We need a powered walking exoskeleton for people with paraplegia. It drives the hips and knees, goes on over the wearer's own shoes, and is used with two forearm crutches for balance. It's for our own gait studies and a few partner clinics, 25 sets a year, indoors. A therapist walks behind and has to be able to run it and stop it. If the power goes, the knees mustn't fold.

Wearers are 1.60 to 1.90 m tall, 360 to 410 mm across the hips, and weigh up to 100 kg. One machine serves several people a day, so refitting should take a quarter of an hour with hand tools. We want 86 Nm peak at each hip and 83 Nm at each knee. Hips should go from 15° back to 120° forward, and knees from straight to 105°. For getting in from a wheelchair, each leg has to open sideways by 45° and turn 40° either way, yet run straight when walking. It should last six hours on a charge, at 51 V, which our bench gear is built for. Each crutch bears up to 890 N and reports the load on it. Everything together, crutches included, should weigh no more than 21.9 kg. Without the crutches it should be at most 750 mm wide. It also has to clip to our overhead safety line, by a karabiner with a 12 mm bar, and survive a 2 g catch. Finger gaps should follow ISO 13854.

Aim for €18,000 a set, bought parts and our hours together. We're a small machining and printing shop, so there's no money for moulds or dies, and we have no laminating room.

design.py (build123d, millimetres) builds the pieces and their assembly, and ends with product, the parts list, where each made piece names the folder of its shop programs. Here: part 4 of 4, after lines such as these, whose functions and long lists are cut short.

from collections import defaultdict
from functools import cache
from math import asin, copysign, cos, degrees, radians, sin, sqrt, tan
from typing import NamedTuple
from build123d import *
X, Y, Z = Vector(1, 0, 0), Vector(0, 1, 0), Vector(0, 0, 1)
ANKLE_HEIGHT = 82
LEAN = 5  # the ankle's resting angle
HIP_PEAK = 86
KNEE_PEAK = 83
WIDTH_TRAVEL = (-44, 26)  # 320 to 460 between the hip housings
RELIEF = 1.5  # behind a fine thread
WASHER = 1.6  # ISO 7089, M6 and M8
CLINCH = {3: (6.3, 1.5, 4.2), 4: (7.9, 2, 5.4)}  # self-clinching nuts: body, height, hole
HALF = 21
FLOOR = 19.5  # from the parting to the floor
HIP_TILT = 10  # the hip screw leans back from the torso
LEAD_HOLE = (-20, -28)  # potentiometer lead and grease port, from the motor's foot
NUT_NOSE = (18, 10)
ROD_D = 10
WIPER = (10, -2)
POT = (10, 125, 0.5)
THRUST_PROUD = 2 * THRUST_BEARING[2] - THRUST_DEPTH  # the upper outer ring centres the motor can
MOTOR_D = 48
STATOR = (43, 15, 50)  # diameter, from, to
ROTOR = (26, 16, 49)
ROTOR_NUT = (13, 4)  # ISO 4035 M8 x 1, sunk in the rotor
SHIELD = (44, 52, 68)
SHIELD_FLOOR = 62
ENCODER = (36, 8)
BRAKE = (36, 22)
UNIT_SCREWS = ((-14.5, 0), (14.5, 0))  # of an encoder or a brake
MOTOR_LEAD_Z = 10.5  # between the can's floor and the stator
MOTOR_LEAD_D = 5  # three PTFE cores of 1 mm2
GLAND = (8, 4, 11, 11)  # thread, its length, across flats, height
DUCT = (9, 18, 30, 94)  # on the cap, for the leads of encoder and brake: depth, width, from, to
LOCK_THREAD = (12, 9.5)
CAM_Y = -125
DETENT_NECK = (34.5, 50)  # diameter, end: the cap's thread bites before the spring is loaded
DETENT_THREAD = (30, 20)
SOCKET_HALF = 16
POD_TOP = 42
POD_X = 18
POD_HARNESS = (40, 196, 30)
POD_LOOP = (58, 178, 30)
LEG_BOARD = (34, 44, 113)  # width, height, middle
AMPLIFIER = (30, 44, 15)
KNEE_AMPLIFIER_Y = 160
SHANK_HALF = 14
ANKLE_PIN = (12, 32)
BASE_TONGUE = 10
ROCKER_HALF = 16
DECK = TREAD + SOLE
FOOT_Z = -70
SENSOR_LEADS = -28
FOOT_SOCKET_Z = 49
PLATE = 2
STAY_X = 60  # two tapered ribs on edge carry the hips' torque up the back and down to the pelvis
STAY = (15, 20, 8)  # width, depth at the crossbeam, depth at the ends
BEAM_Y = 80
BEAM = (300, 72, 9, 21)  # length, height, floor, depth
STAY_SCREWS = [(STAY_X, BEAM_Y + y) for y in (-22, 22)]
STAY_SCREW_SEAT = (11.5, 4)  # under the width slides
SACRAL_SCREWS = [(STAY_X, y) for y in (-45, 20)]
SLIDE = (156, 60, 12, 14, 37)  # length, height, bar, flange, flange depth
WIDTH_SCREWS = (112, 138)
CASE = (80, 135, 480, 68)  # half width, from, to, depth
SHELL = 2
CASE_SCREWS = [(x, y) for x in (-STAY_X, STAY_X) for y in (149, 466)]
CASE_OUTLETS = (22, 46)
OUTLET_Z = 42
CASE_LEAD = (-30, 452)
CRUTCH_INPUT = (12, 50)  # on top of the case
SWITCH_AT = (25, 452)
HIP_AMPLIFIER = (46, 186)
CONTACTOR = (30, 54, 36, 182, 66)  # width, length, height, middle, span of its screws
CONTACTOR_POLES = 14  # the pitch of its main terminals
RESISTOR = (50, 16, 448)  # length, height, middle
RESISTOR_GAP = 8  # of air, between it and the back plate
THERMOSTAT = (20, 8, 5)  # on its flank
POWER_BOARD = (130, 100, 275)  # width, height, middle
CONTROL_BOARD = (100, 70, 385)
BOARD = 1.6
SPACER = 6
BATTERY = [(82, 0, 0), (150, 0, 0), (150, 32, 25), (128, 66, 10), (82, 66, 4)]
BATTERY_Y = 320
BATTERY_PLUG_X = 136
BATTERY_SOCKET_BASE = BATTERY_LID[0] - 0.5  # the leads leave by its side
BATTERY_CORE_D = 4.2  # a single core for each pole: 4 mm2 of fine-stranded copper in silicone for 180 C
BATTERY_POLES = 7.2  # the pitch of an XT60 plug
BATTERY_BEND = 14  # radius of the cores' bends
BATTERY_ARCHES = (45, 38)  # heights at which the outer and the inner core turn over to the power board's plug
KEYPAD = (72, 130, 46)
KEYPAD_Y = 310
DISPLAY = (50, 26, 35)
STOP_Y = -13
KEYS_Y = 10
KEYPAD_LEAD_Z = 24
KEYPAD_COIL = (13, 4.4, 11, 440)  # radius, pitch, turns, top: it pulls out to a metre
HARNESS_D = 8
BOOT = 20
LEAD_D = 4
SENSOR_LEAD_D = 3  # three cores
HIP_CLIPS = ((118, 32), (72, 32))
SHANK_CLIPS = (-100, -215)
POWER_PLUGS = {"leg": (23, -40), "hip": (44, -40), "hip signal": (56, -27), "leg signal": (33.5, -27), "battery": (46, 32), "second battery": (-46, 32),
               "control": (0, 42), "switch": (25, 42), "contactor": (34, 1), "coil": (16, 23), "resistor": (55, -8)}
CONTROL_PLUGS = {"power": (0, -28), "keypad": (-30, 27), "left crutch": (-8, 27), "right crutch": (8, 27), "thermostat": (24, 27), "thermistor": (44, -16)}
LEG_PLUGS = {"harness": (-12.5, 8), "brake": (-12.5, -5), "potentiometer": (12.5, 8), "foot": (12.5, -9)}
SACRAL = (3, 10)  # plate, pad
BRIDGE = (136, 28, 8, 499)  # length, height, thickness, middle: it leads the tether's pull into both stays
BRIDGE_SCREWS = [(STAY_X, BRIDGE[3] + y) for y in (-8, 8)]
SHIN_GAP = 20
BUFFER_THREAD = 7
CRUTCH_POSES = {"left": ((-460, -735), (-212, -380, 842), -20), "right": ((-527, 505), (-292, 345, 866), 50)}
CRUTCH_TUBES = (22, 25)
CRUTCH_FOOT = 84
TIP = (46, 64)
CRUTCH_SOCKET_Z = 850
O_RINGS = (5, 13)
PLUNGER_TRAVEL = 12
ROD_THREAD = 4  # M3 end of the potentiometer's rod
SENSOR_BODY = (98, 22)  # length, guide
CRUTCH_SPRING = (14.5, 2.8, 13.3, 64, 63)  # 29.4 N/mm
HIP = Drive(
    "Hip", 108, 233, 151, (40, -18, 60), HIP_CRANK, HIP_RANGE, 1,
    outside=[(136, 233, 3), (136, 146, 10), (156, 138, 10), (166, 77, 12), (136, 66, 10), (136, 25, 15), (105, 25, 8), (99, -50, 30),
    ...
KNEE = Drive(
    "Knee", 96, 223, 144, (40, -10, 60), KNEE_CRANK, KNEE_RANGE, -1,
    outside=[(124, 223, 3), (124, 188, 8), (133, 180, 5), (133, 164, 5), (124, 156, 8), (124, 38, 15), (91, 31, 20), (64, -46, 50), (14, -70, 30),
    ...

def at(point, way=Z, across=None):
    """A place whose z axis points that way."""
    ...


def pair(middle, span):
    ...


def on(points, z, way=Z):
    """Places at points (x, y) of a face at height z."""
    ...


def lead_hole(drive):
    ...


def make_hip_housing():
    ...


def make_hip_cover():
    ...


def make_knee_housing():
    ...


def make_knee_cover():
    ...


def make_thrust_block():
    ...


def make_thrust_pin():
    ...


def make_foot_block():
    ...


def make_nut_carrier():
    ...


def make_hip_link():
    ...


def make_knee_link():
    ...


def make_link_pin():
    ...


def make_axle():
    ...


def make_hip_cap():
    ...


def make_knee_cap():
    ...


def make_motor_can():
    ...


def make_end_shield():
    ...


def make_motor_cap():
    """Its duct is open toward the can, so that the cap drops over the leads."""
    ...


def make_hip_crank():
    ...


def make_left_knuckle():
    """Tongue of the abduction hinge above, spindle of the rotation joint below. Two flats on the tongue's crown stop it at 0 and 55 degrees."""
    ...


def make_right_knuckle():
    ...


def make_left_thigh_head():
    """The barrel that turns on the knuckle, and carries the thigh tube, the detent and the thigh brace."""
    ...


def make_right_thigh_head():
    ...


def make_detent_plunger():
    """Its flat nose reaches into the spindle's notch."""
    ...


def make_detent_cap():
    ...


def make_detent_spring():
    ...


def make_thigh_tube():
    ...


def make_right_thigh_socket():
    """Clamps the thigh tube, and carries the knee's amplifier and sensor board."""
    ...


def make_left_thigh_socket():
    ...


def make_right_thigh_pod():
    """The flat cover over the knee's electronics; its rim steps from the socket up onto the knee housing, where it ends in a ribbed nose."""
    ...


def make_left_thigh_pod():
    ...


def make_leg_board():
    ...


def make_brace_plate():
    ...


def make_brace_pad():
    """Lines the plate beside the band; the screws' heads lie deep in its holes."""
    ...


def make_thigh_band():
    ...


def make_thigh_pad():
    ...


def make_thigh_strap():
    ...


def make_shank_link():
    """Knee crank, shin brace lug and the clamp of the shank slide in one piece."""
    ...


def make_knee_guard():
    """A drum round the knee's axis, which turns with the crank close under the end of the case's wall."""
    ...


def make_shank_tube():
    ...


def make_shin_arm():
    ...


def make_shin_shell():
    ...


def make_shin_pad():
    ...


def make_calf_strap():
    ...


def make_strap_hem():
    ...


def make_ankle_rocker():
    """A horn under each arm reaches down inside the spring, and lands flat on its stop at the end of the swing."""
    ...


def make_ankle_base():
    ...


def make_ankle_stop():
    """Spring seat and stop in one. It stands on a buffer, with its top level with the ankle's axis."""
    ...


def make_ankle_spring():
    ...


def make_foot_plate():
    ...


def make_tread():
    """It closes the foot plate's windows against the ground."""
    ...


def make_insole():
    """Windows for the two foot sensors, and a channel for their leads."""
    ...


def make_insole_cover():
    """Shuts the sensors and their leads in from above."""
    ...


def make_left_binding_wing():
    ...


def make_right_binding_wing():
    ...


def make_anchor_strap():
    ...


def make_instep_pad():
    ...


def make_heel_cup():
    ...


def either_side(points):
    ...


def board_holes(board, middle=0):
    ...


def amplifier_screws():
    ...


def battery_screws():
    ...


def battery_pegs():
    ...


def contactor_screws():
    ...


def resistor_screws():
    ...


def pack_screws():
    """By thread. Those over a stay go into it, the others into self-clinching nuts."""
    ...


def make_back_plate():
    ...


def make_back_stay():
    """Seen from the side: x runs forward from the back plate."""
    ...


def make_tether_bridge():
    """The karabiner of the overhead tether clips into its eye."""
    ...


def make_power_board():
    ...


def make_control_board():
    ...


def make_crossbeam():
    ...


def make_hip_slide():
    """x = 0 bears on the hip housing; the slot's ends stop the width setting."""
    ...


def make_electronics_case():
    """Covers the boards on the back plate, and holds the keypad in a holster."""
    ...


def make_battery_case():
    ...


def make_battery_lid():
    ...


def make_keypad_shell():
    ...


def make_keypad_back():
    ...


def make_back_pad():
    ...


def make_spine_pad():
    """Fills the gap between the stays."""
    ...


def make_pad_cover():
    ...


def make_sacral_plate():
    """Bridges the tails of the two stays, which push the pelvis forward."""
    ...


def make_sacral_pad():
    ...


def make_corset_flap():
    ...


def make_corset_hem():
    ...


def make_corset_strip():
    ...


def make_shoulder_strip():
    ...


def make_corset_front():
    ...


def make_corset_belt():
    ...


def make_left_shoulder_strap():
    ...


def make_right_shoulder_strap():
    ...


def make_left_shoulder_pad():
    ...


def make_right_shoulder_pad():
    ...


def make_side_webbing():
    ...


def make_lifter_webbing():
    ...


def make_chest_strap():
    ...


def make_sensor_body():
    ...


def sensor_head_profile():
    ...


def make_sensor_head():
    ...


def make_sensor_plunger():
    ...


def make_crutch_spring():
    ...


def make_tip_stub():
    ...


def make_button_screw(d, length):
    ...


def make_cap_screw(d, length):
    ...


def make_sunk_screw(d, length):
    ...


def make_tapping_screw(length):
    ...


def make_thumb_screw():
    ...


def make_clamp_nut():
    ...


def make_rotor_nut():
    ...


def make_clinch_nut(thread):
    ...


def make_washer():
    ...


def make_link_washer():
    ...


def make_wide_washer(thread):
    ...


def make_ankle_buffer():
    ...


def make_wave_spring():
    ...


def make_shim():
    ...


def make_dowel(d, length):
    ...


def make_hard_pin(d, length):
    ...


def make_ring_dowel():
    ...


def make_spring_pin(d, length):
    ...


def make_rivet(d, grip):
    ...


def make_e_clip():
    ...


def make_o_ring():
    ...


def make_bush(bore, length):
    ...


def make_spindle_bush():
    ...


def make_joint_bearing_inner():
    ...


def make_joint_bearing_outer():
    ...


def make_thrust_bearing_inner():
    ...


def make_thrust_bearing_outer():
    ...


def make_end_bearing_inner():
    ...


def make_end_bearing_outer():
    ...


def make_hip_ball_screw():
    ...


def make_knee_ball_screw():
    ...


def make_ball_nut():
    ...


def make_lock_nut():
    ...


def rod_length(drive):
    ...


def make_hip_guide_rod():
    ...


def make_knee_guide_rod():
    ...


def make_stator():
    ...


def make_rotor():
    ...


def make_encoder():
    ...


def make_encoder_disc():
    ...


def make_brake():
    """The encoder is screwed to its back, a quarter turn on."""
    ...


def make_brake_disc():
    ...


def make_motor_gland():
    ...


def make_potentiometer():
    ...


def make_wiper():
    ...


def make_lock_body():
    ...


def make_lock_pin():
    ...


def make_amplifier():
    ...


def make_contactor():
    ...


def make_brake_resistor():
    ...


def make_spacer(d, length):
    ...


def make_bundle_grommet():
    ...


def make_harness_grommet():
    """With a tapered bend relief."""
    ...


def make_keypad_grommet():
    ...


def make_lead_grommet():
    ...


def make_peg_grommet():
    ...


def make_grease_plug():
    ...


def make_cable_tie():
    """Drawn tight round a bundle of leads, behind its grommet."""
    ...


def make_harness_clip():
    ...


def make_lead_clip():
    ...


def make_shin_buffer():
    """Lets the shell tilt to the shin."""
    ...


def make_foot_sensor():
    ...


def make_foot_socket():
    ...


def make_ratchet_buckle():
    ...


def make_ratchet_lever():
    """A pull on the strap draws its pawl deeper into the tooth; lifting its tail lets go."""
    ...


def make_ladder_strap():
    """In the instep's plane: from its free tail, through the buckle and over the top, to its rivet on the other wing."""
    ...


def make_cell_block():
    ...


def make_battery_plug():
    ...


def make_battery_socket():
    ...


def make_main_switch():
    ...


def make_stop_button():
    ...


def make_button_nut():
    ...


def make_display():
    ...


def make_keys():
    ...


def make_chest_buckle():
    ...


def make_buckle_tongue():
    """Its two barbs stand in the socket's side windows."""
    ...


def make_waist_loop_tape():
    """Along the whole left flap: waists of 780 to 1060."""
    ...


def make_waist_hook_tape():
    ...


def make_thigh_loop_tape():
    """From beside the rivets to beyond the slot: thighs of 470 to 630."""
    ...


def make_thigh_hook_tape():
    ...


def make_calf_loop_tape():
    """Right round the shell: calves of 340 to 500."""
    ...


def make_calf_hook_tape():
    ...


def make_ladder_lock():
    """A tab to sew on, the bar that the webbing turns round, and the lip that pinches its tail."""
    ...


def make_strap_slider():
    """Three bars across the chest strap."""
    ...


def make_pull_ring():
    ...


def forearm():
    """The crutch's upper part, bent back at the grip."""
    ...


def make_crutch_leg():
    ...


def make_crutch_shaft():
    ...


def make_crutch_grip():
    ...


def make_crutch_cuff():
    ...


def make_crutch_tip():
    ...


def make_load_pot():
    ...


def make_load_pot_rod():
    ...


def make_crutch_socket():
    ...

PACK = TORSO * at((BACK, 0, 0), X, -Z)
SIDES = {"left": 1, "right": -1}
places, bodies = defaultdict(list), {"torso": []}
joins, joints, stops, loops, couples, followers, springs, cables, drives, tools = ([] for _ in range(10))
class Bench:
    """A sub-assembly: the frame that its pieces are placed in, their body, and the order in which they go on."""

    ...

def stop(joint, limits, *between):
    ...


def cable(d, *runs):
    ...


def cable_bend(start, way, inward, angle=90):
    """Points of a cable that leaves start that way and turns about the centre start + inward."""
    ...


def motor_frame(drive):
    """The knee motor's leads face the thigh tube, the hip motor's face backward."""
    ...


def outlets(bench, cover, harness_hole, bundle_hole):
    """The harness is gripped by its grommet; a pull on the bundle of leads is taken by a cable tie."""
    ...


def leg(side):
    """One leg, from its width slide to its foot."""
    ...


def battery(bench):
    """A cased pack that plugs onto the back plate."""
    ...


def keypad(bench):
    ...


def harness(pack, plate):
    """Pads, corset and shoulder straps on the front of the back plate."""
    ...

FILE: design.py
def torso_frame(pack):
    """Back plate, stays and crossbeam, with the harness in front and the electronics behind."""
    plate = pack.put("Back plate")
    for thread in CLINCH:
        pack.fasten(f"Clinch nut M{thread}", on([(x, y) for x, y in pack_screws()[thread] if abs(x) != STAY_X], -PLATE, -Z), press=plate)
    pack.fasten("Peg grommet", on(battery_pegs(), -PLATE, -Z), snap=plate)
    for x in pair(0, 2 * STAY_X):
        pack.put("Back stay", at((x, 0, -PLATE), X, -Z), -Z)
    pack.put("Tether bridge", Pos(0, BRIDGE[3]))
    pack.fasten("Button screw M5x18", on(either_side(BRIDGE_SCREWS), BRIDGE[2]))
    pack.put("Crossbeam", Pos(0, BEAM_Y))
    pack.fasten("Button screw M6x16", on(either_side(STAY_SCREWS), BEAM[2] - STAY_SCREW_SEAT[1]))
    tails = pack.seen(at((0, 0, -PLATE - STAY[2]), -Z, -X))
    stiffener = tails.put("Sacral plate")
    tails.fasten("Button screw M4x10", on(either_side(SACRAL_SCREWS), SACRAL[0]))
    tails.put("Sacral pad", Pos(Z=SACRAL[0]), glue=stiffener)
    harness(pack, plate)
    pack.fasten("Amplifier", on(either_side([HIP_AMPLIFIER]), 0))
    pack.fasten("Button screw M3x8", on(amplifier_screws(), 3))
    pack.fasten("Ceramic spacer", on(resistor_screws(), 0))
    pack.put("Brake resistor", Pos(0, RESISTOR[2], RESISTOR_GAP))
    pack.fasten("Cap screw M3x16", on(resistor_screws(), RESISTOR_GAP + 3))
    pack.put("Contactor", Pos(0, CONTACTOR[3]))
    pack.fasten("Button screw M4x8", on(contactor_screws(), 3))
    for piece, size in (("Power board", POWER_BOARD), ("Control board", CONTROL_BOARD)):
        pack.fasten("Spacer 6x6", on(board_holes(size, size[2]), 0))
        pack.put(piece, Pos(0, size[2], SPACER))
        pack.fasten("Cap screw M3x16", on(board_holes(size, size[2]), SPACER + BOARD))
    pack.fasten("Battery socket", on(either_side([(BATTERY_PLUG_X, BATTERY_Y)]), 0), glue=plate)


def backpack(pack):
    """The case, which goes on over the legs' plugged-in leads; then batteries and keypad."""
    cover = pack.aside("case")
    case = cover.put("Electronics case")
    for s in SIDES.values():
        outlets(cover, case, *(at((s * x, CASE[1], OUTLET_Z), -Y) for x in CASE_OUTLETS))
    cover.fasten("Keypad grommet", on([CASE_LEAD], CASE[3]), snap=case)
    cover.fasten("Crutch socket", [at((x, CASE[2], z), Y) for x, z in either_side([CRUTCH_INPUT])], glue=case)
    cover.put("Main switch", Pos(*SWITCH_AT, CASE[3]), snap=case)
    pack.take(cover, Z, 60)
    pack.fasten("Button screw M4x12", on(CASE_SCREWS, 5), 130)
    for side, s in SIDES.items():
        cased = pack.aside(f"{side} battery", Pos(0, BATTERY_Y) * Rot(0, 0, 90 + 90 * s))
        battery(cased)
        pack.take(cased, Z, 140)
    pack.fasten("Thumb screw", on(battery_screws(), 5), 130)
    remote = pack.aside("keypad", Pos(0, KEYPAD_Y, CASE[3]))
    keypad(remote)
    pack.steps.append({"group": remote.name, "steps": remote.steps})
    pack.steps.append({"put": [f"@{remote.name}"], "path": [[45 * v for v in pack.way(Y)], [90 * v for v in pack.way(Z)]]})
    joins.append(["Keypad shell-1", case, "rests"])


def crutch(side):
    """A stock forearm crutch, with the load sensor pushed into its leg in place of the tip."""
    (x, y), aim, turn = CRUTCH_POSES[side]
    up = (Vector(aim) - Vector(x, y)).normalized()
    edge = (TIP[0] / 2 - 4) * sqrt(1 - up.Z ** 2)  # the tip stands on its edge
    bench = Bench(f"{side} crutch", at((x, y, edge), up, Y.cross(up)) * Rot(0, 0, turn), "torso")
    tube = bench.copy("Crutch leg")
    bench.step([tube, shaft := bench.copy("Crutch shaft"), bench.copy("Crutch grip"), bench.copy("Crutch cuff", forearm())], Z, 40)
    bench.put("Crutch socket", at((CRUTCH_TUBES[1] / 2, 0, CRUTCH_SOCKET_Z), X), X, glue=shaft)
    sensor, sprung = bench.aside("sensor", Pos(Z=CRUTCH_FOOT)), f"{side} crutch tip"
    seat = SENSOR_BODY[1] + 3
    top = seat + CRUTCH_SPRING[4]
    body = sensor.put("Sensor body")
    for z in reversed(O_RINGS):
        sensor.put("O ring", Pos(Z=z), travel=90, press=tube)  # squeezed 17%: their friction holds the sensor in the tube, and a hand pulls it out
    plunger = sensor.put("Sensor plunger", travel=120, body=sprung)
    spring = sensor.put("Crutch spring", Pos(Z=seat))
    head = sensor.put("Sensor head")
    sensor.step([sensor.copy("Load pot", Pos(Z=top + 3), glue=head), sensor.copy("Load pot rod", Pos(Z=seat - ROD_THREAD), sprung)], Z, 100)
    stub = sensor.put("Tip stub", way=-Z, body=sprung)
    sensor.put("Crutch tip", Pos(Z=-CRUTCH_FOOT), -Z, body=sprung, press=stub)
    bench.take(sensor, -Z, 130)
    springs.append({"copy": spring, "from": [sprung, sensor.point(0, 0, seat)], "to": ["torso", sensor.point(0, 0, top)]})
    sensor.joint(sprung, "slide", "torso", sprung, (0, 0, 5), Z, (0, PLUNGER_TRAVEL))
    stop(sprung, [0], plunger, body)
    stop(sprung, [PLUNGER_TRAVEL], stub, body)
    cable(SENSOR_LEAD_D, bench.route((0, 0, CRUTCH_FOOT + top + 37), (-3, 0, CRUTCH_SOCKET_Z - 13, Z), (CRUTCH_TUBES[1] / 2 - 3, 0, CRUTCH_SOCKET_Z, X)))
    return bench


def phase_lead(bench, drive):
    """Through the gland to the stator's windings."""
    rim = -MOTOR_D / 2
    return bench.seen(motor_frame(drive)).route((rim - GLAND[3] - 2, 0, MOTOR_LEAD_Z, X), (rim + GLAND[1], 0, MOTOR_LEAD_Z, X), (rim + 10, 0, STATOR[1] - MOTOR_LEAD_D / 2 - 1))


def duct_lead(bench, drive, lane, end):
    """Up the motor cap's duct to an encoder or a brake."""
    x, low = SHELL / 2 - (MOTOR_D + DUCT[0]) / 2, DUCT[2]
    over = [(x, lane, end[2] - 9, Z)] if end[3] == X else [(x, lane, end[2], Z), ((x + end[0]) / 2, lane, end[2] + 10, X)]
    return bench.seen(motor_frame(drive)).route((x - 10, lane, low - 8, X), (x, lane, low + 2, Z), *over, end)


def leg_cables(side, hip, knee, foot):
    s = SIDES[side]
    pack, drive = Bench("", PACK, "torso"), hip.seen(Rot(0, 0, -HIP_TILT))
    flip = lambda sign, axis, points: [(*(v * sign if k == axis else v for k, v in enumerate(p[:3])),
                                        *(Vector(*(v * sign if k == axis else v for k, v in enumerate(way))) for way in p[3:])) for p in points]
    in_pack = lambda *points: pack.route(*flip(-s, 0, points))  # x outward
    on_hip = lambda *points, body=None: hip.route(*flip(s, 2, points), body=body)  # z outward
    on_drive = lambda *points: drive.route(*flip(s, 2, points))
    on_knee = lambda *points, body=None: knee.route(*flip(-s, 2, points), body=body)
    board, (near, far), floor = SPACER + BOARD, CASE_OUTLETS, CASE[1]
    (amp_x, amp_y), amp_z = HIP_AMPLIFIER, AMPLIFIER[2]
    plug = lambda name: (POWER_PLUGS[name][0], POWER_BOARD[2] + POWER_PLUGS[name][1], board, Z)
    # harness: motor bus, RUN, 5 V and CAN to the thigh pod; like the lead to the foot, it slides in its clips when a length is set
    x, y, z = POD_HARNESS
    cable(HARNESS_D, in_pack(plug("leg"), (near, 198, OUTLET_Z, -Y), (near, floor - BOOT - 2, OUTLET_Z, -Y), (60, 62, 100), (130, 0, 100)),
          on_hip((200, -18, -25), (172, 12, 26), *((x, y, HALF + 6, -X) for x, y in HIP_CLIPS), (4, 4, 31)),
          on_hip((-26, -50, 31), (-34, -120, 30), body=f"{side} hip link"), on_knee((x - 8, y + 70, z + 32), (x, y + BOOT + 2, z, -Y), (x, y - 12, z, -Y), (x - 7, y - 36, z - 3)))
    cable(4, in_pack(plug("hip"), (amp_x, 214, 30, -Y), (amp_x, amp_y + 10, amp_z, -Z)))
    cable(3, in_pack(plug("hip signal"), (amp_x + 13, 222, 34, -Y), (amp_x + 10, amp_y + 10, amp_z, -Z)))
    # hip motor, encoder and potentiometer
    out = lambda dx, dz, start: in_pack((amp_x + 3 * dx, amp_y - start, amp_z, Z), (far + dx, floor + 14, OUTLET_Z + dz, -Y), (far + dx, floor - 6, OUTLET_Z + dz, -Y),
                                        (100, 84 + 5 * dx, 76 + 4 * dz, X))
    cable(MOTOR_LEAD_D, out(-2.6, 0, 6), on_drive((182, 150, -45), (182, HIP.top - 20, -6, Y)), phase_lead(drive, HIP))
    cable(2.5, out(2.2, 2, 6), on_drive((190, 156, -48), (190, HIP.top - 6, -8, Y)), duct_lead(drive, HIP, 0, (-7, 0, SHIELD_FLOOR + ENCODER[1], -Z)))
    pot = lambda d, sign: [(*lead_hole(d), sign * (HALF + 3), -Z * sign), (*lead_hole(d), sign * (FLOOR - 2), -Z * sign),
                           (d.screw_x - 10, d.top + LEAD_HOLE[1] - 6, sign * (FLOOR - 6)), (d.screw_x + WIPER[0], d.foot + POT[1] - 3, sign * (FLOOR - 2), -Y)]
    cable(SENSOR_LEAD_D, out(2.2, -2.2, 12), on_drive((160, 165, -42), (112, 196, -38), *pot(HIP, -1)))
    # knee motor, encoder, brake and potentiometer, and the lead to the foot
    x, y, z = POD_LOOP
    edge, top = POD_X + AMPLIFIER[0] / 2, SOCKET_HALF + 3 + BOARD
    gate = lambda dy, dz: [(x - 5, y + dy, z + dz, X), (x + 3, y + dy, z + dz, X)]
    socket = lambda name: (POD_X - s * LEG_PLUGS[name][0], LEG_BOARD[2] + LEG_PLUGS[name][1], top, Z)
    cable(MOTOR_LEAD_D, on_knee((edge, y - 8, z - 2, X), *gate(2.3, 2.2), (80, 198, 32, Y), (56, 220, 32), (40, 230, 17, -Z)), phase_lead(knee, KNEE))
    encoder_z, brake_z = SHIELD_FLOOR + BRAKE[1] + ENCODER[1] / 2, SHIELD_FLOOR + BRAKE[1] - 6
    for start, (dy, dz), lane, height in (([(edge, y - 8, z - 8, X)], (3.6, -2), -2, encoder_z), ([socket("brake"), (40, 146, 35, Y)], (0.6, -3.8), 2, brake_z)):
        cable(2.5, on_knee(*start, *gate(dy, dz), (86 + lane, 202, 28, Y), (62, 232 + lane, 26), (48 + lane, 242, 10, -Z)),
              duct_lead(knee, KNEE, lane, (-BRAKE[0] / 2, lane, height, X)))
    cable(3, on_knee(socket("harness"), (socket("harness")[0], 134, 37, Y), (POD_X + s * 8, KNEE_AMPLIFIER_Y - 8, SOCKET_HALF + AMPLIFIER[2], Vector(0, 1, -1))))
    cable(SENSOR_LEAD_D, on_knee(socket("potentiometer"), (44, 150, 30, Y), *gate(-2.6, -3), (71, 184, 33, Y), *pot(KNEE, 1)))
    cable(LEAD_D, on_knee(socket("foot"), (38, 126, 34), (38, 158, 34, Y), *gate(-2.2, 1.8), (84, 140, 34, -Y), (58, 106, POD_TOP + 3), (6, 96, POD_TOP + 3), (-22, 56, 32)),
          on_knee((-24, -20, 27), *((0, y, SHANK_HALF + 4, -Y) for y in SHANK_CLIPS), body=f"{side} shank"),
          foot.route(*flip(s, 2, [(13, 150, 11), (17, 95, -14), (2, 50, -ROCKER_HALF - 5)]), body=f"{side} lower shank"),
          foot.seen(Rot(0, 0, -LEAN) * Pos(0, -ANKLE_HEIGHT)).route(*flip(s, 2, [(SENSOR_LEADS + 6, 70, FOOT_Z + FOOT_SOCKET_Z), (SENSOR_LEADS, DECK + 16, FOOT_Z + FOOT_SOCKET_Z, -Y)])))


def pack_cables(pack):
    top = SPACER + BOARD
    power = lambda name, sign=1, way=Z: (sign * POWER_PLUGS[name][0], POWER_BOARD[2] + POWER_PLUGS[name][1], top, way)
    control = lambda name, way=Z: (CONTROL_PLUGS[name][0], CONTROL_BOARD[2] + CONTROL_PLUGS[name][1], top, way)
    for s in SIDES.values():
        socket, wall, lane = s * (BATTERY_PLUG_X - 7), s * (BATTERY[0][0] + SHELL), BATTERY_Y + BATTERY_POLES
        riser = wall - s * BATTERY_BEND
        x, y, *_ = power("battery" if s > 0 else "second battery")
        for pole, height in zip(pair(0, BATTERY_POLES), BATTERY_ARCHES):  # plus and minus, from the socket to the power board
            floor, pin = (BATTERY_Y + pole, BATTERY_SOCKET_BASE / 2), (x + s * pole, y)
            cable(BATTERY_CORE_D, pack.route((socket, *floor), *cable_bend((wall, *floor), -X * s, Z * BATTERY_BEND),
                                             *cable_bend((riser, floor[0], height), Z, (Vector(pin) - Vector(riser, floor[0])) / 2, 180), (*pin, top)))
        x, y, *_ = control("thermistor")
        cable(1.5, pack.route((socket, lane, 1.4), (s * CASE[0], lane, 1.4, -X * s), (s * 68, lane + 7, 12), (s * 54, y - 12, 28), (s * x, y, top, -Z)))
    for side, (x, z) in zip(SIDES, either_side([CRUTCH_INPUT])):
        cable(SENSOR_LEAD_D, pack.route(control(f"{side} crutch"), (x, CASE[2] - 48, z, Y), (x, CASE[2] - 3, z, Y)))
    cable(4, pack.route(power("control"), (0, 337, 30, Y), control("power", -Z)))
    _, length, height, middle, _ = CONTACTOR
    x, y, *_ = power("contactor")
    for pole, post, arch in zip(pair(0, BATTERY_POLES), pair(0, CONTACTOR_POLES), BATTERY_ARCHES):  # BAT to the contactor, and BUS back
        pin, terminal = Vector(x, y - pole, arch), Vector(post, middle, arch)
        way = (terminal - pin).normalized()
        cable(BATTERY_CORE_D, pack.route((pin.X, pin.Y, top), *cable_bend(pin, Z, way * BATTERY_BEND),
                                         *cable_bend(terminal + (Z - way) * BATTERY_BEND, way, -Z * BATTERY_BEND), (post, middle, height)))
    cable(3, pack.route(power("coil"), (2, 268, 46, -Y), (-6, middle + length / 2, height - 6, -Y)))
    cable(3, pack.route(power("resistor"), (35, 300, 50, Y), (40, RESISTOR[2] - 20, 28, Y), (RESISTOR[0] / 2, RESISTOR[2], RESISTOR_GAP + RESISTOR[1] / 2, -X)))
    cable(2, pack.route(control("thermostat"), (22, RESISTOR[2] - 22, 22, Y), (THERMOSTAT[0] / 2, RESISTOR[2] - 9.5, RESISTOR_GAP + 7, -X)))
    cable(3, pack.route(power("switch"), (SWITCH_AT[0], 345, 40, Y), (SWITCH_AT[0], SWITCH_AT[1] - 18, 40, Y), (*SWITCH_AT, CASE[3] - 17, Z)))
    lead_z, rim = CASE[3] + KEYPAD_LEAD_Z, KEYPAD_Y + KEYPAD[1] / 2
    inside = CASE[3] + KEYPAD[2] - SHELL
    r, pitch, turns, start = KEYPAD_COIL
    coils = [(CASE_LEAD[0] + r - r * cos(a), start - pitch * degrees(a) / 360, lead_z + r * sin(a)) for a in (radians(60 * k) for k in range(1, 6 * turns + 2))]
    cable(LEAD_D, pack.route(control("keypad"), (*CASE_LEAD, CASE[3] - 8, Z), (*CASE_LEAD, CASE[3] + 3, Z), *coils,
                             (0, rim + 2, lead_z, -Y), (0, rim - 6, lead_z, -Y), (0, rim - 26, inside - 8, Vector(0, -1, 1))))
    for s in SIDES.values():
        cable(1.5, pack.route((14 * s, KEYPAD_Y + DISPLAY[2] - 8, inside - 8, -Z), (8 * s, KEYPAD_Y + 12, inside - 22, -Y), (3 * s, KEYPAD_Y + STOP_Y + 7, inside - 22, -Y)))
    cable(0.5, pack.route((0, KEYPAD_Y + KEYS_Y, inside + SHELL, -Z), (0, KEYPAD_Y + KEYS_Y, inside - 1, -Z), (0, KEYPAD_Y + DISPLAY[2] - DISPLAY[1] / 2 - 3, inside - 6, Y)))


def exoskeleton():
    """Places every copy, and gives the order of assembly."""
    pack = Bench("pack", PACK, "torso")
    torso_frame(pack)
    pack_cables(pack)
    for side, s in SIDES.items():
        whole, slide = leg(side)
        pack.take(whole, -X * s, 330)
        spots = [(-s * x, BEAM_Y) for x in WIDTH_SCREWS]
        pack.fasten("Washer", on(spots, BEAM[2] + SLIDE[2]))
        screws = pack.fasten("Cap screw M6x22", on(spots, BEAM[2] + SLIDE[2] + WASHER))
        for limit, screw in zip(WIDTH_TRAVEL, reversed(screws)):
            stop(f"{side} width", [limit], slide, screw)
    backpack(pack)
    for side, s in SIDES.items():
        pack.take(crutch(side), -X * s, 200)
    return pack.steps


def from_the_torso_out(tree, body="torso"):
    return [joint for branch in tree if branch["on"] == body for joint in (branch, *from_the_torso_out(tree, branch["moves"]))]


def copies(piece, shape):
    return [place * shape for place in places[piece]]


if __name__ == "__main__":
    order = exoskeleton()
    assembly = Compound(children=[
        *copies("Back plate", make_back_plate()),  # Back plate
        *copies("Crossbeam", make_crossbeam()),  # Crossbeam
        *copies("Back stay", make_back_stay()),  # Back stay
        *copies("Tether bridge", make_tether_bridge()),  # Tether bridge
        *copies("Sacral plate", make_sacral_plate()),  # Sacral plate
        *copies("Sacral pad", make_sacral_pad()),  # Sacral pad
        *copies("Amplifier", make_amplifier()),  # Amplifier
        *copies("Contactor", make_contactor()),  # Contactor
        *copies("Brake resistor", make_brake_resistor()),  # Brake resistor
        *copies("Ceramic spacer", make_spacer(6, RESISTOR_GAP)),  # Ceramic spacer
        *copies("Power board", make_power_board()),  # Power board
        *copies("Control board", make_control_board()),  # Control board
        *copies("Electronics case", make_electronics_case()),  # Electronics case
        *copies("Harness grommet", make_harness_grommet()),  # Harness grommet
        *copies("Bundle grommet", make_bundle_grommet()),  # Bundle grommet
        *copies("Cable tie", make_cable_tie()),  # Cable tie
        *copies("Keypad grommet", make_keypad_grommet()),  # Keypad grommet
        *copies("Crutch socket", make_crutch_socket()),  # Crutch socket
        *copies("Main switch", make_main_switch()),  # Main switch
        *copies("Battery socket", make_battery_socket()),  # Battery socket
        *copies("Peg grommet", make_peg_grommet()),  # Peg grommet
        *copies("Battery lid", make_battery_lid()),  # Battery lid
        *copies("Cell block", make_cell_block()),  # Cell block
        *copies("Battery plug", make_battery_plug()),  # Battery plug
        *copies("Battery case", make_battery_case()),  # Battery case
        *copies("Tapping screw", make_tapping_screw(13)),  # Tapping screw
        *copies("Thumb screw", make_thumb_screw()),  # Thumb screw
        *copies("Keypad shell", make_keypad_shell()),  # Keypad shell
        *copies("Display", make_display()),  # Display
        *copies("Keys", make_keys()),  # Keys
        *copies("Stop button", make_stop_button()),  # Stop button
        *copies("Button nut", make_button_nut()),  # Button nut
        *copies("Keypad back", make_keypad_back()),  # Keypad back
        *copies("Spine pad", make_spine_pad()),  # Spine pad
        *copies("Back pad", make_back_pad()),  # Back pad
        *copies("Pad cover", make_pad_cover()),  # Pad cover
        *copies("Corset flap", make_corset_flap()),  # Corset flap
        *copies("Corset hem", make_corset_hem()),  # Corset hem
        *copies("Corset strip", make_corset_strip()),  # Corset strip
        *copies("Shoulder strip", make_shoulder_strip()),  # Shoulder strip
        *copies("Left shoulder strap", make_left_shoulder_strap()),  # Left shoulder strap
        *copies("Left shoulder pad", make_left_shoulder_pad()),  # Left shoulder pad
        *copies("Ladder lock", make_ladder_lock()),  # Ladder lock
        *copies("Side webbing", make_side_webbing()),  # Side webbing
        *copies("Lifter webbing", make_lifter_webbing()),  # Lifter webbing
        *copies("Right shoulder strap", make_right_shoulder_strap()),  # Right shoulder strap
        *copies("Right shoulder pad", make_right_shoulder_pad()),  # Right shoulder pad
        *copies("Chest strap", make_chest_strap()),  # Chest strap
        *copies("Strap slider", make_strap_slider()),  # Strap slider
        *copies("Chest buckle", make_chest_buckle()),  # Chest buckle
        *copies("Buckle tongue", make_buckle_tongue()),  # Buckle tongue
        *copies("Corset front", make_corset_front()),  # Corset front
        *copies("Corset belt", make_corset_belt()),  # Corset belt
        *copies("Waist loop tape", make_waist_loop_tape()),  # Waist loop tape
        *copies("Waist hook tape", make_waist_hook_tape()),  # Waist hook tape
        *copies("Thigh loop tape", make_thigh_loop_tape()),  # Thigh loop tape
        *copies("Thigh hook tape", make_thigh_hook_tape()),  # Thigh hook tape
        *copies("Calf loop tape", make_calf_loop_tape()),  # Calf loop tape
        *copies("Calf hook tape", make_calf_hook_tape()),  # Calf hook tape
        *copies("Pull ring", make_pull_ring()),  # Pull ring
        *copies("Hip crank", make_hip_crank()),  # Hip crank
        *copies("Hip ball screw", make_hip_ball_screw()),  # Hip ball screw
        *copies("Ball nut", make_ball_nut()),  # Ball nut
        *copies("Nut carrier", make_nut_carrier()),  # Nut carrier
        *copies("Thrust block", make_thrust_block()),  # Thrust block
        *copies("Thrust pin", make_thrust_pin()),  # Thrust pin

        *copies("Thrust bearing outer", make_thrust_bearing_outer()),  # Thrust bearing outer
        *copies("Thrust bearing inner", make_thrust_bearing_inner()),  # Thrust bearing inner
        *copies("Lock nut", make_lock_nut()),  # Lock nut
        *copies("Hip guide rod", make_hip_guide_rod()),  # Hip guide rod
        *copies("Foot block", make_foot_block()),  # Foot block
        *copies("End bearing outer", make_end_bearing_outer()),  # End bearing outer
        *copies("End bearing inner", make_end_bearing_inner()),  # End bearing inner
        *copies("Motor can", make_motor_can()),  # Motor can
        *copies("Shim", make_shim()),  # Shim
        *copies("Wave spring", make_wave_spring()),  # Wave spring
        *copies("Motor gland", make_motor_gland()),  # Motor gland
        *copies("Stator", make_stator()),  # Stator
        *copies("Rotor", make_rotor()),  # Rotor
        *copies("Rotor nut", make_rotor_nut()),  # Rotor nut
        *copies("End shield", make_end_shield()),  # End shield
        *copies("Encoder", make_encoder()),  # Encoder
        *copies("Encoder disc", make_encoder_disc()),  # Encoder disc
        *copies("Motor cap", make_motor_cap()),  # Motor cap
        *copies("Wiper", make_wiper()),  # Wiper
        *copies("Axle", make_axle()),  # Axle
        *copies("Joint bearing outer", make_joint_bearing_outer()),  # Joint bearing outer
        *copies("Joint bearing inner", make_joint_bearing_inner()),  # Joint bearing inner
        *copies("Link pin", make_link_pin()),  # Link pin
        *copies("Hip link", make_hip_link()),  # Hip link
        *copies("Link washer", make_link_washer()),  # Link washer
        *copies("E clip", make_e_clip()),  # E clip
        *copies("Hip housing", make_hip_housing()),  # Hip housing
        *copies("Lead grommet", make_lead_grommet()),  # Lead grommet
        *copies("Potentiometer", make_potentiometer()),  # Potentiometer
        *copies("Hip cover", make_hip_cover()),  # Hip cover
        *copies("Grease plug", make_grease_plug()),  # Grease plug
        *copies("Hip cap", make_hip_cap()),  # Hip cap
        *copies("Ring dowel", make_ring_dowel()),  # Ring dowel
        *copies("Hip slide", make_hip_slide()),  # Hip slide
        *copies("Harness clip", make_harness_clip()),  # Harness clip
        *copies("Left thigh head", make_left_thigh_head()),  # Left thigh head
        *copies("Spindle bush", make_spindle_bush()),  # Spindle bush
        *copies("Thigh tube", make_thigh_tube()),  # Thigh tube
        *copies("Left knuckle", make_left_knuckle()),  # Left knuckle
        *copies("Right knuckle", make_right_knuckle()),  # Right knuckle
        *copies("Detent plunger", make_detent_plunger()),  # Detent plunger
        *copies("Detent spring", make_detent_spring()),  # Detent spring
        *copies("Detent cap", make_detent_cap()),  # Detent cap
        *copies("Shank link", make_shank_link()),  # Shank link
        *copies("Knee guard", make_knee_guard()),  # Knee guard
        *copies("Knee ball screw", make_knee_ball_screw()),  # Knee ball screw
        *copies("Knee guide rod", make_knee_guide_rod()),  # Knee guide rod
        *copies("Brake", make_brake()),  # Brake
        *copies("Brake disc", make_brake_disc()),  # Brake disc
        *copies("Knee link", make_knee_link()),  # Knee link
        *copies("Knee housing", make_knee_housing()),  # Knee housing
        *copies("Left thigh socket", make_left_thigh_socket()),  # Left thigh socket
        *copies("Knee cover", make_knee_cover()),  # Knee cover
        *copies("Knee cap", make_knee_cap()),  # Knee cap
        *copies("Leg board", make_leg_board()),  # Leg board
        *copies("Left thigh pod", make_left_thigh_pod()),  # Left thigh pod
        *copies("Pod screw", make_cap_screw(3, 30)),  # Pod screw
        *copies("Foot plate", make_foot_plate()),  # Foot plate
        *copies("Tread", make_tread()),  # Tread
        *copies("Insole", make_insole()),  # Insole
        *copies("Foot sensor", make_foot_sensor()),  # Foot sensor
        *copies("Insole cover", make_insole_cover()),  # Insole cover
        *copies("Foot socket", make_foot_socket()),  # Foot socket
        *copies("Heel cup", make_heel_cup()),  # Heel cup
        *copies("Sole screw", make_tapping_screw(16)),  # Sole screw
        *copies("Left binding wing", make_left_binding_wing()),  # Left binding wing
        *copies("Ratchet buckle", make_ratchet_buckle()),  # Ratchet buckle
        *copies("Ratchet lever", make_ratchet_lever()),  # Ratchet lever
        *copies("Right binding wing", make_right_binding_wing()),  # Right binding wing
        *copies("Ladder strap", make_ladder_strap()),  # Ladder strap
        *copies("Anchor strap", make_anchor_strap()),  # Anchor strap
        *copies("Instep pad", make_instep_pad()),  # Instep pad
        *copies("Ankle base", make_ankle_base()),  # Ankle base
        *copies("Ankle buffer", make_ankle_buffer()),  # Ankle buffer
        *copies("Ankle stop", make_ankle_stop()),  # Ankle stop
        *copies("Ankle spring", make_ankle_spring()),  # Ankle spring
        *copies("Ankle rocker", make_ankle_rocker()),  # Ankle rocker
        *copies("Shank tube", make_shank_tube()),  # Shank tube
        *copies("Clamp nut", make_clamp_nut()),  # Clamp nut
        *copies("Lead clip", make_lead_clip()),  # Lead clip
        *copies("Shin shell", make_shin_shell()),  # Shin shell
        *copies("Shin buffer", make_shin_buffer()),  # Shin buffer
        *copies("Shin arm", make_shin_arm()),  # Shin arm
        *copies("Shin pad", make_shin_pad()),  # Shin pad
        *copies("Calf strap", make_calf_strap()),  # Calf strap
        *copies("Strap hem", make_strap_hem()),  # Strap hem
        *copies("Brace plate", make_brace_plate()),  # Brace plate
        *copies("Brace pad", make_brace_pad()),  # Brace pad
        *copies("Thigh band", make_thigh_band()),  # Thigh band
        *copies("Thigh pad", make_thigh_pad()),  # Thigh pad
        *copies("Thigh strap", make_thigh_strap()),  # Thigh strap
        *copies("Lock body", make_lock_body()),  # Lock body
        *copies("Lock pin", make_lock_pin()),  # Lock pin
        *copies("Washer", make_washer()),  # Washer
        *copies("Right thigh head", make_right_thigh_head()),  # Right thigh head
        *copies("Right thigh socket", make_right_thigh_socket()),  # Right thigh socket
        *copies("Right thigh pod", make_right_thigh_pod()),  # Right thigh pod
        *copies("Crutch leg", make_crutch_leg()),  # Crutch leg
        *copies("Crutch shaft", make_crutch_shaft()),  # Crutch shaft
        *copies("Crutch grip", make_crutch_grip()),  # Crutch grip
        *copies("Crutch cuff", make_crutch_cuff()),  # Crutch cuff
        *copies("Sensor body", make_sensor_body()),  # Sensor body
        *copies("O ring", make_o_ring()),  # O ring
        *copies("Sensor plunger", make_sensor_plunger()),  # Sensor plunger
        *copies("Crutch spring", make_crutch_spring()),  # Crutch spring
        *copies("Sensor head", make_sensor_head()),  # Sensor head
        *copies("Load pot", make_load_pot()),  # Load pot
        *copies("Load pot rod", make_load_pot_rod()),  # Load pot rod
        *copies("Tip stub", make_tip_stub()),  # Tip stub
        *copies("Crutch tip", make_crutch_tip()),  # Crutch tip
        *copies("Bush 10x12", make_bush(10, 12)),  # Bush 10x12
        *copies("Bush 16x12", make_bush(16, 12)),  # Bush 16x12
        *copies("Bush 12x20", make_bush(ANKLE_PIN[0], 2 * BASE_TONGUE)),  # Bush 12x20
        *copies("Bush 8x4", make_bush(8, 4)),  # Bush 8x4
        *copies("Bush 8x8", make_bush(8, 8)),  # Bush 8x8
        *copies("Button screw M3x14", make_button_screw(3, 14)),  # Button screw M3x14
        *copies("Button screw M3x5", make_button_screw(3, 5)),  # Button screw M3x5
        *copies("Button screw M3x8", make_button_screw(3, 8)),  # Button screw M3x8
        *copies("Button screw M4x10", make_button_screw(4, 10)),  # Button screw M4x10
        *copies("Button screw M4x12", make_button_screw(4, 12)),  # Button screw M4x12
        *copies("Button screw M4x6", make_button_screw(4, 6)),  # Button screw M4x6
        *copies("Button screw M4x8", make_button_screw(4, 8)),  # Button screw M4x8
        *copies("Button screw M5x16", make_button_screw(5, 16)),  # Button screw M5x16
        *copies("Button screw M5x18", make_button_screw(5, 18)),  # Button screw M5x18
        *copies("Button screw M5x8", make_button_screw(5, 8)),  # Button screw M5x8
        *copies("Button screw M6x12", make_button_screw(6, 12)),  # Button screw M6x12
        *copies("Button screw M6x14", make_button_screw(6, 14)),  # Button screw M6x14
        *copies("Button screw M6x16", make_button_screw(6, 16)),  # Button screw M6x16
        *copies("Button screw M8x55", make_button_screw(8, 55)),  # Button screw M8x55
        *copies("Cap screw M3x10", make_cap_screw(3, 10)),  # Cap screw M3x10
        *copies("Cap screw M3x16", make_cap_screw(3, 16)),  # Cap screw M3x16
        *copies("Cap screw M3x20", make_cap_screw(3, 20)),  # Cap screw M3x20
        *copies("Cap screw M3x25", make_cap_screw(3, 25)),  # Cap screw M3x25
        *copies("Cap screw M6x22", make_cap_screw(6, 22)),  # Cap screw M6x22
        *copies("Clinch nut M3", make_clinch_nut(3)),  # Clinch nut M3
        *copies("Clinch nut M4", make_clinch_nut(4)),  # Clinch nut M4
        *copies("Dowel 5x12", make_dowel(5, 12)),  # Dowel 5x12
        *copies("Dowel 5x32", make_dowel(5, 32)),  # Dowel 5x32
        *copies("Hard pin 6x12", make_hard_pin(6, 12)),  # Hard pin 6x12
        *copies("Hard pin 12x32", make_hard_pin(*ANKLE_PIN)),  # Hard pin 12x32
        *copies("Hard pin 8x36", make_hard_pin(8, 36)),  # Hard pin 8x36
        *copies("Rivet 4x4", make_rivet(4, 4)),  # Rivet 4x4
        *copies("Rivet 4x4.5", make_rivet(4, 4.5)),  # Rivet 4x4.5
        *copies("Rivet 4x5.5", make_rivet(4, 5.5)),  # Rivet 4x5.5
        *copies("Rivet 4x7", make_rivet(4, 7)),  # Rivet 4x7
        *copies("Rivet 4x7.5", make_rivet(4, 7.5)),  # Rivet 4x7.5
        *copies("Rivet 4x9", make_rivet(4, 9)),  # Rivet 4x9
        *copies("Rivet 4x9.5", make_rivet(4, 9.5)),  # Rivet 4x9.5
        *copies("Spacer 6x3", make_spacer(6, 3)),  # Spacer 6x3
        *copies("Spacer 6x6", make_spacer(6, 6)),  # Spacer 6x6
        *copies("Spring pin 5x32", make_spring_pin(5, 32)),  # Spring pin 5x32
        *copies("Sunk screw M4x12", make_sunk_screw(4, 12)),  # Sunk screw M4x12
        *copies("Sunk screw M4x40", make_sunk_screw(4, 40)),  # Sunk screw M4x40
        *copies("Sunk screw M6x20", make_sunk_screw(6, 20)),  # Sunk screw M6x20
        *copies("Wide washer M4", make_wide_washer(4)),  # Wide washer M4
        *copies("Wide washer M6", make_wide_washer(6)),  # Wide washer M6
    ])

    def made(names, material, finish, **more):
        return {name: {"folder": name.lower().replace(" ", "_"), "material": material, "finish": finish, **more} for name in names.split(", ")}

    def bought(names, what, finish, material, *grams, **more):
        return {name: {"bought": what, "finish": finish, "material": material, "grams": mass, **more} for name, mass in zip(names.split(", "), grams)}

    def standard(kind, norm, **more):
        return {name: {"bought": f"{norm} {name.split()[-1]}", **more} for name in places if name.startswith(kind + " ") and name[-1].isdigit()}

    def thread(male, d, pitch, z0, z1):
        return {"threads": [{"male": male, "d": d, "pitch": pitch, "from": [0, 0, z0], "to": [0, 0, z1]}]}

    def stride(swing, stance):
        return [{"move": {f"{swing} hip": 38, f"{swing} knee": 68, f"{swing} ankle": 0, f"{stance} hip": 0, f"{stance} knee": 0, f"{stance} ankle": 0}, "seconds": 0.6},
                {"move": {f"{swing} hip": 27, f"{swing} knee": 4, f"{swing} ankle": -12, f"{stance} hip": -10, f"{stance} ankle": 10}, "seconds": 0.6}]

    FEET_TOGETHER = {"move": {f"{side} {joint}": 0 for side in SIDES for joint in ("hip", "knee", "ankle")}, "seconds": 0.9}
    ANODISED, BLACK, CLOTH_BLACK, GREY = "#2b2b2e anodised aluminium", "#222224 plastic", "#1d1d1f fabric", "#6e7073 plastic"
    MOTOR = "frameless brushless motor 43 mm 48 V, 0.5 Nm rated at 15 A, 1.5 Nm peak, 14700 rpm without load"
    pieces = {
        **made("Hip housing, Hip cover, Knee housing, Knee cover, Thrust block, Foot block, Nut carrier, Hip crank, Shank link, Ankle base, Hip slide, "
               "Crossbeam, Tether bridge, Left thigh socket, Right thigh socket", "aluminium 7075-T6", ANODISED),
        **made("Left thigh head, Right thigh head", "aluminium 7075-T6", ANODISED,
               threads=[{"male": False, "d": DETENT_THREAD[0], "pitch": 1, "from": [DETENT_NECK[1], CAM_Y, 0], "to": [DETENT_NECK[1] - DETENT_THREAD[1] - 1, CAM_Y, 0]}]),
        **made("Foot plate, Back plate, Back stay", "aluminium 7075-T6", ANODISED),
        **made("Motor can, Corset strip, Shoulder strip", "aluminium 6061-T6", ANODISED),
        **made("Detent cap", "aluminium 6061-T6", "aluminium", **thread(True, DETENT_THREAD[0], 1, -DETENT_THREAD[1], -RELIEF)),
        **made("Ankle rocker, Knee cap", "aluminium 7075-T6", "#948f86 anodised aluminium"),
        **made("End shield", "aluminium 6061-T6", "aluminium"),
        **made("Sensor body", "aluminium 7075-T6", ANODISED, **thread(False, 16, 1, SENSOR_BODY[0] - 4, SENSOR_BODY[0] - 12)),
        **made("Sensor head", "aluminium 6061-T6", "aluminium", **thread(True, 16, 1, sensor_head_profile()[0][1], SENSOR_BODY[0] - 5.5)),
        **made("Sensor plunger", "stainless steel 303", "stainless steel", **thread(True, 8, 1.25, -16 - PLUNGER_TRAVEL, -6 - PLUNGER_TRAVEL)),
        **made("Tip stub", "aluminium 6061-T6", ANODISED, **thread(False, 8, 1.25, -4 - PLUNGER_TRAVEL, -18 - PLUNGER_TRAVEL)),
        **made("Thigh band, Shin arm", "aluminium 7075-T6", "#3c3d41 anodised aluminium"),
        **made("Hip link, Knee link, Left knuckle, Right knuckle, Axle, Thrust pin, Shank tube", "alloy steel 42CrMo4", "blackened steel"),
        **made("Thigh tube", "alloy steel 42CrMo4", "nickel"),
        **made("Link pin, Detent plunger", "stainless steel 420", "stainless steel"),
        **made("Hip cap, Brace plate, Ankle stop", "aluminium 7075-T6", "aluminium"),
        **made("Detent spring, Crutch spring", "spring steel", "steel"),
        **made("Ankle spring", "spring steel", "#8a2a22 paint"),
        **made("Motor cap, Knee guard, Left thigh pod, Right thigh pod, Heel cup, Electronics case, Battery case, Keypad shell, Keypad back", "PA12", BLACK),
        **made("Left binding wing, Right binding wing", "PA12", GREY),
        **made("Shin shell", "PC", BLACK),
        **made("Sacral plate", "ABS", BLACK),
        **made("Battery lid", "ABS V0", BLACK),
        **made("Tread", "rubber", "black rubber"),
        **made("Thigh pad, Brace pad, Shin pad, Back pad, Spine pad, Sacral pad, Insole", "foam", "#2c2c2e foam"),
        **made("Left shoulder pad, Right shoulder pad, Instep pad", "foam", "#6a6a6e foam"),
        **made("Thigh strap, Calf strap, Pad cover, Corset flap, Corset front, Corset belt, Side webbing, Chest strap, "
               "Lifter webbing, Strap hem, Corset hem, Anchor strap, Insole cover, Left shoulder strap, Right shoulder strap", "fabric", CLOTH_BLACK),
        **made("Power board, Control board, Leg board", "FR4", "green"),
        **standard("Button screw", "ISO7380"), **standard("Cap screw", "ISO4762"), **standard("Sunk screw", "ISO10642", finish="blackened steel"),
        **standard("Dowel", "ISO2338"), **standard("Rivet", "RIVET"), **standard("Clinch nut", "CLINCH"),
        **standard("Wide washer", "washer ISO 7093", finish="blackened steel", material="steel"),
        **standard("Hard pin", "hardened dowel pin ISO 8734 m6", finish="steel", material="bearing steel 100Cr6"),
        **bought("Ring dowel", "hollow dowel 10 x 8.4 x 12", "blackened steel", "steel", 2),
        **bought("Shim", "shim ring DIN 988 19x26x0.5", "steel", "steel", 1),
        **bought("Wave spring", "bearing preload wave washer for a 13 bore", "blackened steel", "spring steel", 0.1),
        **bought("Spindle bush", "PTFE-lined flanged bush 25x28x11.5", "bronze", "sintered bronze", 15),
        **standard("Spring pin", "spring pin ISO 8752", finish="blackened steel", material="spring steel"),
        **standard("Bush", "PTFE-lined plain bush, wall 1,", finish="bronze", material="sintered bronze"),
        **standard("Spacer", "nylon spacer for M3,", finish="white plastic", material="PA6"),
        "Tapping screw": {"bought": "TAPPING 3.5x13"}, "Clamp nut": {"bought": "ISO7040 M5"}, "Washer": {"bought": "ISO7089 M6"},
        "Sole screw": {"bought": "TAPPING 3.5x16"}, "Pod screw": {"bought": "ISO4762 M3x30", "finish": "stainless steel"}, "Rotor nut": {"bought": "ISO4035 M8x1"},
        "Link washer": {"bought": "ISO7089 M8"}, "E clip": {"bought": "DIN6799 6"}, "O ring": {"bought": "ORING 16x1.5"}, "Main switch": {"bought": "SWITCH rocker"},
        **bought("Thumb screw", "knurled thumb screw DIN 464 M4x12", "blackened steel", "steel", 9, **thread(True, 4, 0.7, 0, -12)),
        **bought("Joint bearing outer, Joint bearing inner", "sealed ball bearing 6904-2RS 20x37x9", "steel", "bearing steel 100Cr6", 25, 12),
        **bought("Thrust bearing outer, Thrust bearing inner", "angular contact ball bearing 7000 A 10x26x8", "steel", "bearing steel 100Cr6", 13, 6),
        **bought("End bearing outer, End bearing inner", "shielded ball bearing 686-2Z 6x13x5", "steel", "bearing steel 100Cr6", 2, 1),
        **bought("Hip ball screw, Knee ball screw", "ball screw 12x3 with nut and machined ends", "steel", "bearing steel 100Cr6", 165, 150,
                 threads=[*thread(True, 10, 0.75, THRUST_PROUD + 5, THRUST_PROUD - 1)["threads"], *thread(True, 8, 1, SHIELD[1], ROTOR[2] - ROTOR_NUT[1] - 1.5)["threads"]]),
        **bought("Ball nut", "ball screw 12x3 with nut and machined ends", "steel", "bearing steel 100Cr6", 55, **thread(True, NUT_NOSE[0], 1, 0, -NUT_NOSE[1])),
        **bought("Lock nut", "bearing lock nut KM0 M10x0.75", "steel", "steel", 5, **thread(False, 10, 0.75, 0, 4)),
        **bought("Hip guide rod", f"hardened ground shaft {ROD_D} h6 x {rod_length(HIP)}", "chrome", "hardened shaft steel", 109),
        **bought("Knee guide rod", f"hardened ground shaft {ROD_D} h6 x {rod_length(KNEE)}", "chrome", "hardened shaft steel", 95),
        **bought("Stator", MOTOR, "copper", "steel", 185),
        **bought("Rotor", MOTOR, "steel", "steel", 110),
        **bought("Encoder, Encoder disc", "hollow-shaft optical encoder 2048 counts 5 V", BLACK, "PC", 10, 2),
        **bought("Brake", "power-off permanent-magnet brake 36 mm 24 V 6 W, 1.5 Nm", "zinc steel", "steel", 130,
                 threads=[{"male": False, "d": 3, "pitch": 0.5, "from": [y, x, BRAKE[1]], "to": [y, x, BRAKE[1] - 7]} for x, y in UNIT_SCREWS]),
        **bought("Brake disc", "power-off permanent-magnet brake 36 mm 24 V 6 W, 1.5 Nm", "zinc steel", "steel", 12),
        **bought("Potentiometer", "self-adhesive membrane potentiometer 10k, 115 travel", "#c08a30 plastic", "PET", 1),
        **bought("Wiper", "sprung wiper pin M3", "white plastic", "acetal (POM)", 1, **thread(True, 3, 0.5, 0, -4)),
        **bought("Lock body", "captive locking pin 8 with ball detent, in a bush M12x1", "blackened steel", "steel", 8, **thread(True, LOCK_THREAD[0], 1, 0, -LOCK_THREAD[1])),
        **bought("Lock pin", "captive locking pin 8 with ball detent, in a bush M12x1", BLACK, "steel", 20),
        **bought("Amplifier", "brushless servo amplifier module 80 V 50 A with CAN, torque-off input and keyed sockets", "#30343a paint", "aluminium", 32),
        **bought("Contactor", "sealed DC contactor 100 V 60 A with magnetic blow-out and auxiliary contact, coil 48 V 2 W", BLACK, "PA6", 130),
        **bought("Brake resistor", "aluminium-housed resistor 15 ohm, 1200 J a pulse, with thermostat 80 C and thermal fuse 120 C", "#b8923a anodised aluminium", "aluminium", 35),
        **bought("Ceramic spacer", "steatite spacer 6 x 3.2 x 8", "white", "ceramic", 0.4),
        **bought("Motor gland", "cable gland M8 for a 3 to 5 cable", BLACK, "PA6", 1.5, **thread(True, GLAND[0], 1.25, 0, -GLAND[1])),
        **bought("Peg grommet", "grommet for a 9 hole, bore 5.6", "black rubber", "rubber", 0.4),
        **bought("Bundle grommet", "slit grommet for a 14 hole", "black rubber", "rubber", 1),
        **bought("Harness grommet", "slit bend-relief grommet for a 14 hole and an 8 cable", "black rubber", "rubber", 2),
        **bought("Keypad grommet", "strain-relief grommet for a 7 hole and a 4 cable", "black rubber", "rubber", 0.3),
        **bought("Lead grommet", "strain-relief grommet for a 7 hole and a 3 cable", "black rubber", "rubber", 0.3),
        **bought("Grease plug", "blanking grommet for a 7 hole", "black rubber", "rubber", 0.3),
        **bought("Cable tie", "cable tie 2.5", BLACK, "PA6", 0.3, flexible=True),
        **bought("Harness clip", "self-adhesive cable clip 8", BLACK, "PA6", 0.5),
        **bought("Lead clip", "self-adhesive cable clip 4", BLACK, "PA6", 0.3),
        **bought("Shin buffer", "anti-vibration mount 25 x 20, 70 Shore A, steel ends tapped M6", "black rubber", "rubber", 26,
                 threads=[*thread(False, 6, 1, 0, BUFFER_THREAD)["threads"], *thread(False, 6, 1, SHIN_GAP, SHIN_GAP - BUFFER_THREAD)["threads"]]),
        **bought("Foot sensor", "force-sensing resistor 30 with rubber puck", "#3a3a3a rubber", "rubber", 3),
        **bought("Ankle buffer", "polyurethane buffer washer 18 x 8 x 5, 90 Shore A", "black rubber", "rubber", 1.2),
        **bought("Foot socket", "keyed sensor socket, 3 poles", BLACK, "PA6", 3),
        **bought("Ratchet buckle", "ratchet buckle with sprung lever for an 18 ladder strap", BLACK, "PA6", 6),
        **bought("Ratchet lever", "ratchet buckle with sprung lever for an 18 ladder strap", "#e2502a plastic", "PA6", 7),
        **bought("Ladder strap", "ladder strap 18", BLACK, "TPU", 7),
        **bought("Cell block", "lithium-ion battery 7S2P 25.5 V 5.7 Ah with protection and thermistor", "#2458a8 plastic", "PVC", 740),
        **bought("Battery plug", "blind-mate power plug, 2 poles 40 A and 2 signal poles", "#d8b020 plastic", "PA6", 7),
        **bought("Battery socket", "blind-mate power socket, 2 poles 40 A and 2 signal poles", "#d8b020 plastic", "PA6", 6),
        **bought("Stop button", "emergency stop button 16 mm, latching, normally closed 60 V DC 1 A", "#7a1612 plastic", "PC", 16, **thread(True, 16, 1, 0, -10)),
        **bought("Button nut", "panel nut M16x1", BLACK, "PA6", 1, **thread(False, 16, 1, 0, 4)),
        **bought("Display", "serial display module 5 V with key inputs", "#9fb08c plastic", "glass", 18),
        **bought("Keys", "self-adhesive membrane keypad, 4 keys", GREY, "PET", 1),
        **bought("Chest buckle, Buckle tongue", "side-release buckle 20", BLACK, "acetal (POM)", 5, 3),
        **bought("Waist loop tape, Thigh loop tape, Calf loop tape", "sew-on loop tape 38, cut to length", CLOTH_BLACK, "fabric", 4.5, 5, 3),
        **bought("Waist hook tape, Thigh hook tape, Calf hook tape", "sew-on hook tape 38, cut to length", CLOTH_BLACK, "fabric", 1.5, 1.1, 1.1),
        **bought("Ladder lock", "sew-on ladder lock 25", BLACK, "acetal (POM)", 3),
        **bought("Strap slider", "three-bar slider 20", BLACK, "acetal (POM)", 1),
        **bought("Pull ring", "D-ring 38", BLACK, "acetal (POM)", 3),
        **bought("Crutch leg, Crutch shaft", "telescopic forearm crutch", ANODISED, "aluminium", 160, 240),
        **bought("Crutch grip, Crutch cuff", "telescopic forearm crutch", BLACK, "PP", 80, 50),
        **bought("Crutch tip", "crutch tip 19 with steel washer", "#45464a rubber", "rubber", 70),
        **bought("Load pot", "linear potentiometer 9.5 mm 10k, 12.7 travel", "steel", "steel", 8),
        **bought("Load pot rod", "linear potentiometer 9.5 mm 10k, 12.7 travel", "steel", "steel", 2, **thread(True, 3, 0.5, 0, ROD_THREAD)),
        **bought("Crutch socket", "keyed panel socket 8 mm, 3 poles", BLACK, "PA6", 2),
    }

    # Screws in metal threads, the ball nuts' noses, the lock and rotor nuts and the sensor heads go in with medium threadlocker.
    # The thumb screws and the screws that clamp a setting go in dry; the one in each polycarbonate shin shell has a nylon patch.
    # Rails
    #   BAT   two 25.5 V packs in series, 40 A fuse on the power board
    #         Plus and minus of each pack are single cores of 4 mm2 in silicone, from the cells to its plug and from its socket to an XT60 plug on the power board.
    #         The controller reads each pack's voltage, by the tap between them, and its thermistor, by the socket's signal poles; it warns by the weaker pack.
    #         If one pack's protection opens, a diode across it lets the other keep contactor, brakes and logic alive, to finish the step at half speed.
    #   BUS   BAT behind the contactor, 51 V, 40 A: a 15 A fuse for each amplifier, the hips' by short leads, the knees' by the leg harnesses; 5 A for the brake resistor
    #         Two more cores of 4 mm2 in silicone lead from an XT60 plug on the power board to the contactor's main terminals.
    #   RUN   BAT behind the 2 A fuse, main switch, stop button, the resistor's thermostat and the contactor's auxiliary contact, 0.6 A: knee brakes and the amplifiers' torque-off inputs
    #   5 V   1.5 A, from BAT through the main switch and a step-down converter: control board, keypad, leg boards
    #   3.3 V 0.3 A, on the control board: microcontroller, tilt sensor, CAN
    # Each motor (45 A peak in its phases) and its encoder plug into their own amplifier, which takes at most 9 A from BUS: peak torque up to 200 degrees a second.
    # Above 60 V a chopper on the power board puts what the motors give back into the brake resistor. The hip potentiometers go to their amplifiers' inputs.
    # The controller drops the contactor if the chopper conducts below 60 V; so does the resistor's thermostat by itself, and behind that stands its thermal fuse.
    # Each leg board, a CAN node, pulses RUN down to 24 V for its knee brake, and reads the knee potentiometer and, by the shank lead, the two foot sensors.
    # The stop button breaks RUN, so that the brakes close and the torque goes at once, and the contactor's coil, which cuts BUS.
    # It also trips the controller's break input: the contactor stays open until a key is pressed and BUS is precharged.
    # The crutch potentiometers end at a socket under each grip, and the control board's inputs for them at two on top of the case;
    # the leads between them are worn along the arms, in automatic mode only.
    product = {
        "name": "Powered walking exoskeleton",
        "yearly": 25,
        "pieces": pieces,
        "bodies": bodies,
        "joins": joins,
        "joints": from_the_torso_out(joints),
        "stops": stops,
        "loops": loops,
        "couples": couples,
        "followers": followers,
        "springs": springs,
        "drives": drives,
        "tools": tools,
        "cables": cables,
        "order": order,
        "balances": True,  # it walks, but the wearer keeps the balance, on the crutches
        "stands": False,  # worn, under an overhead tether; the wearer's hands hold the crutches
        "show": [*stride("left", "right"), *stride("right", "left"), *stride("left", "right"), *stride("right", "left"), FEET_TOGETHER],
        "spec": {"grams": 21900,
                 "volts": 51, "run_hours": 6,
                 "loads": [{"joint": "left hip", "newton_metres": HIP_PEAK}, {"joint": "left knee", "newton_metres": KNEE_PEAK}, {"joint": "left crutch tip", "newtons": 890}]},
    }
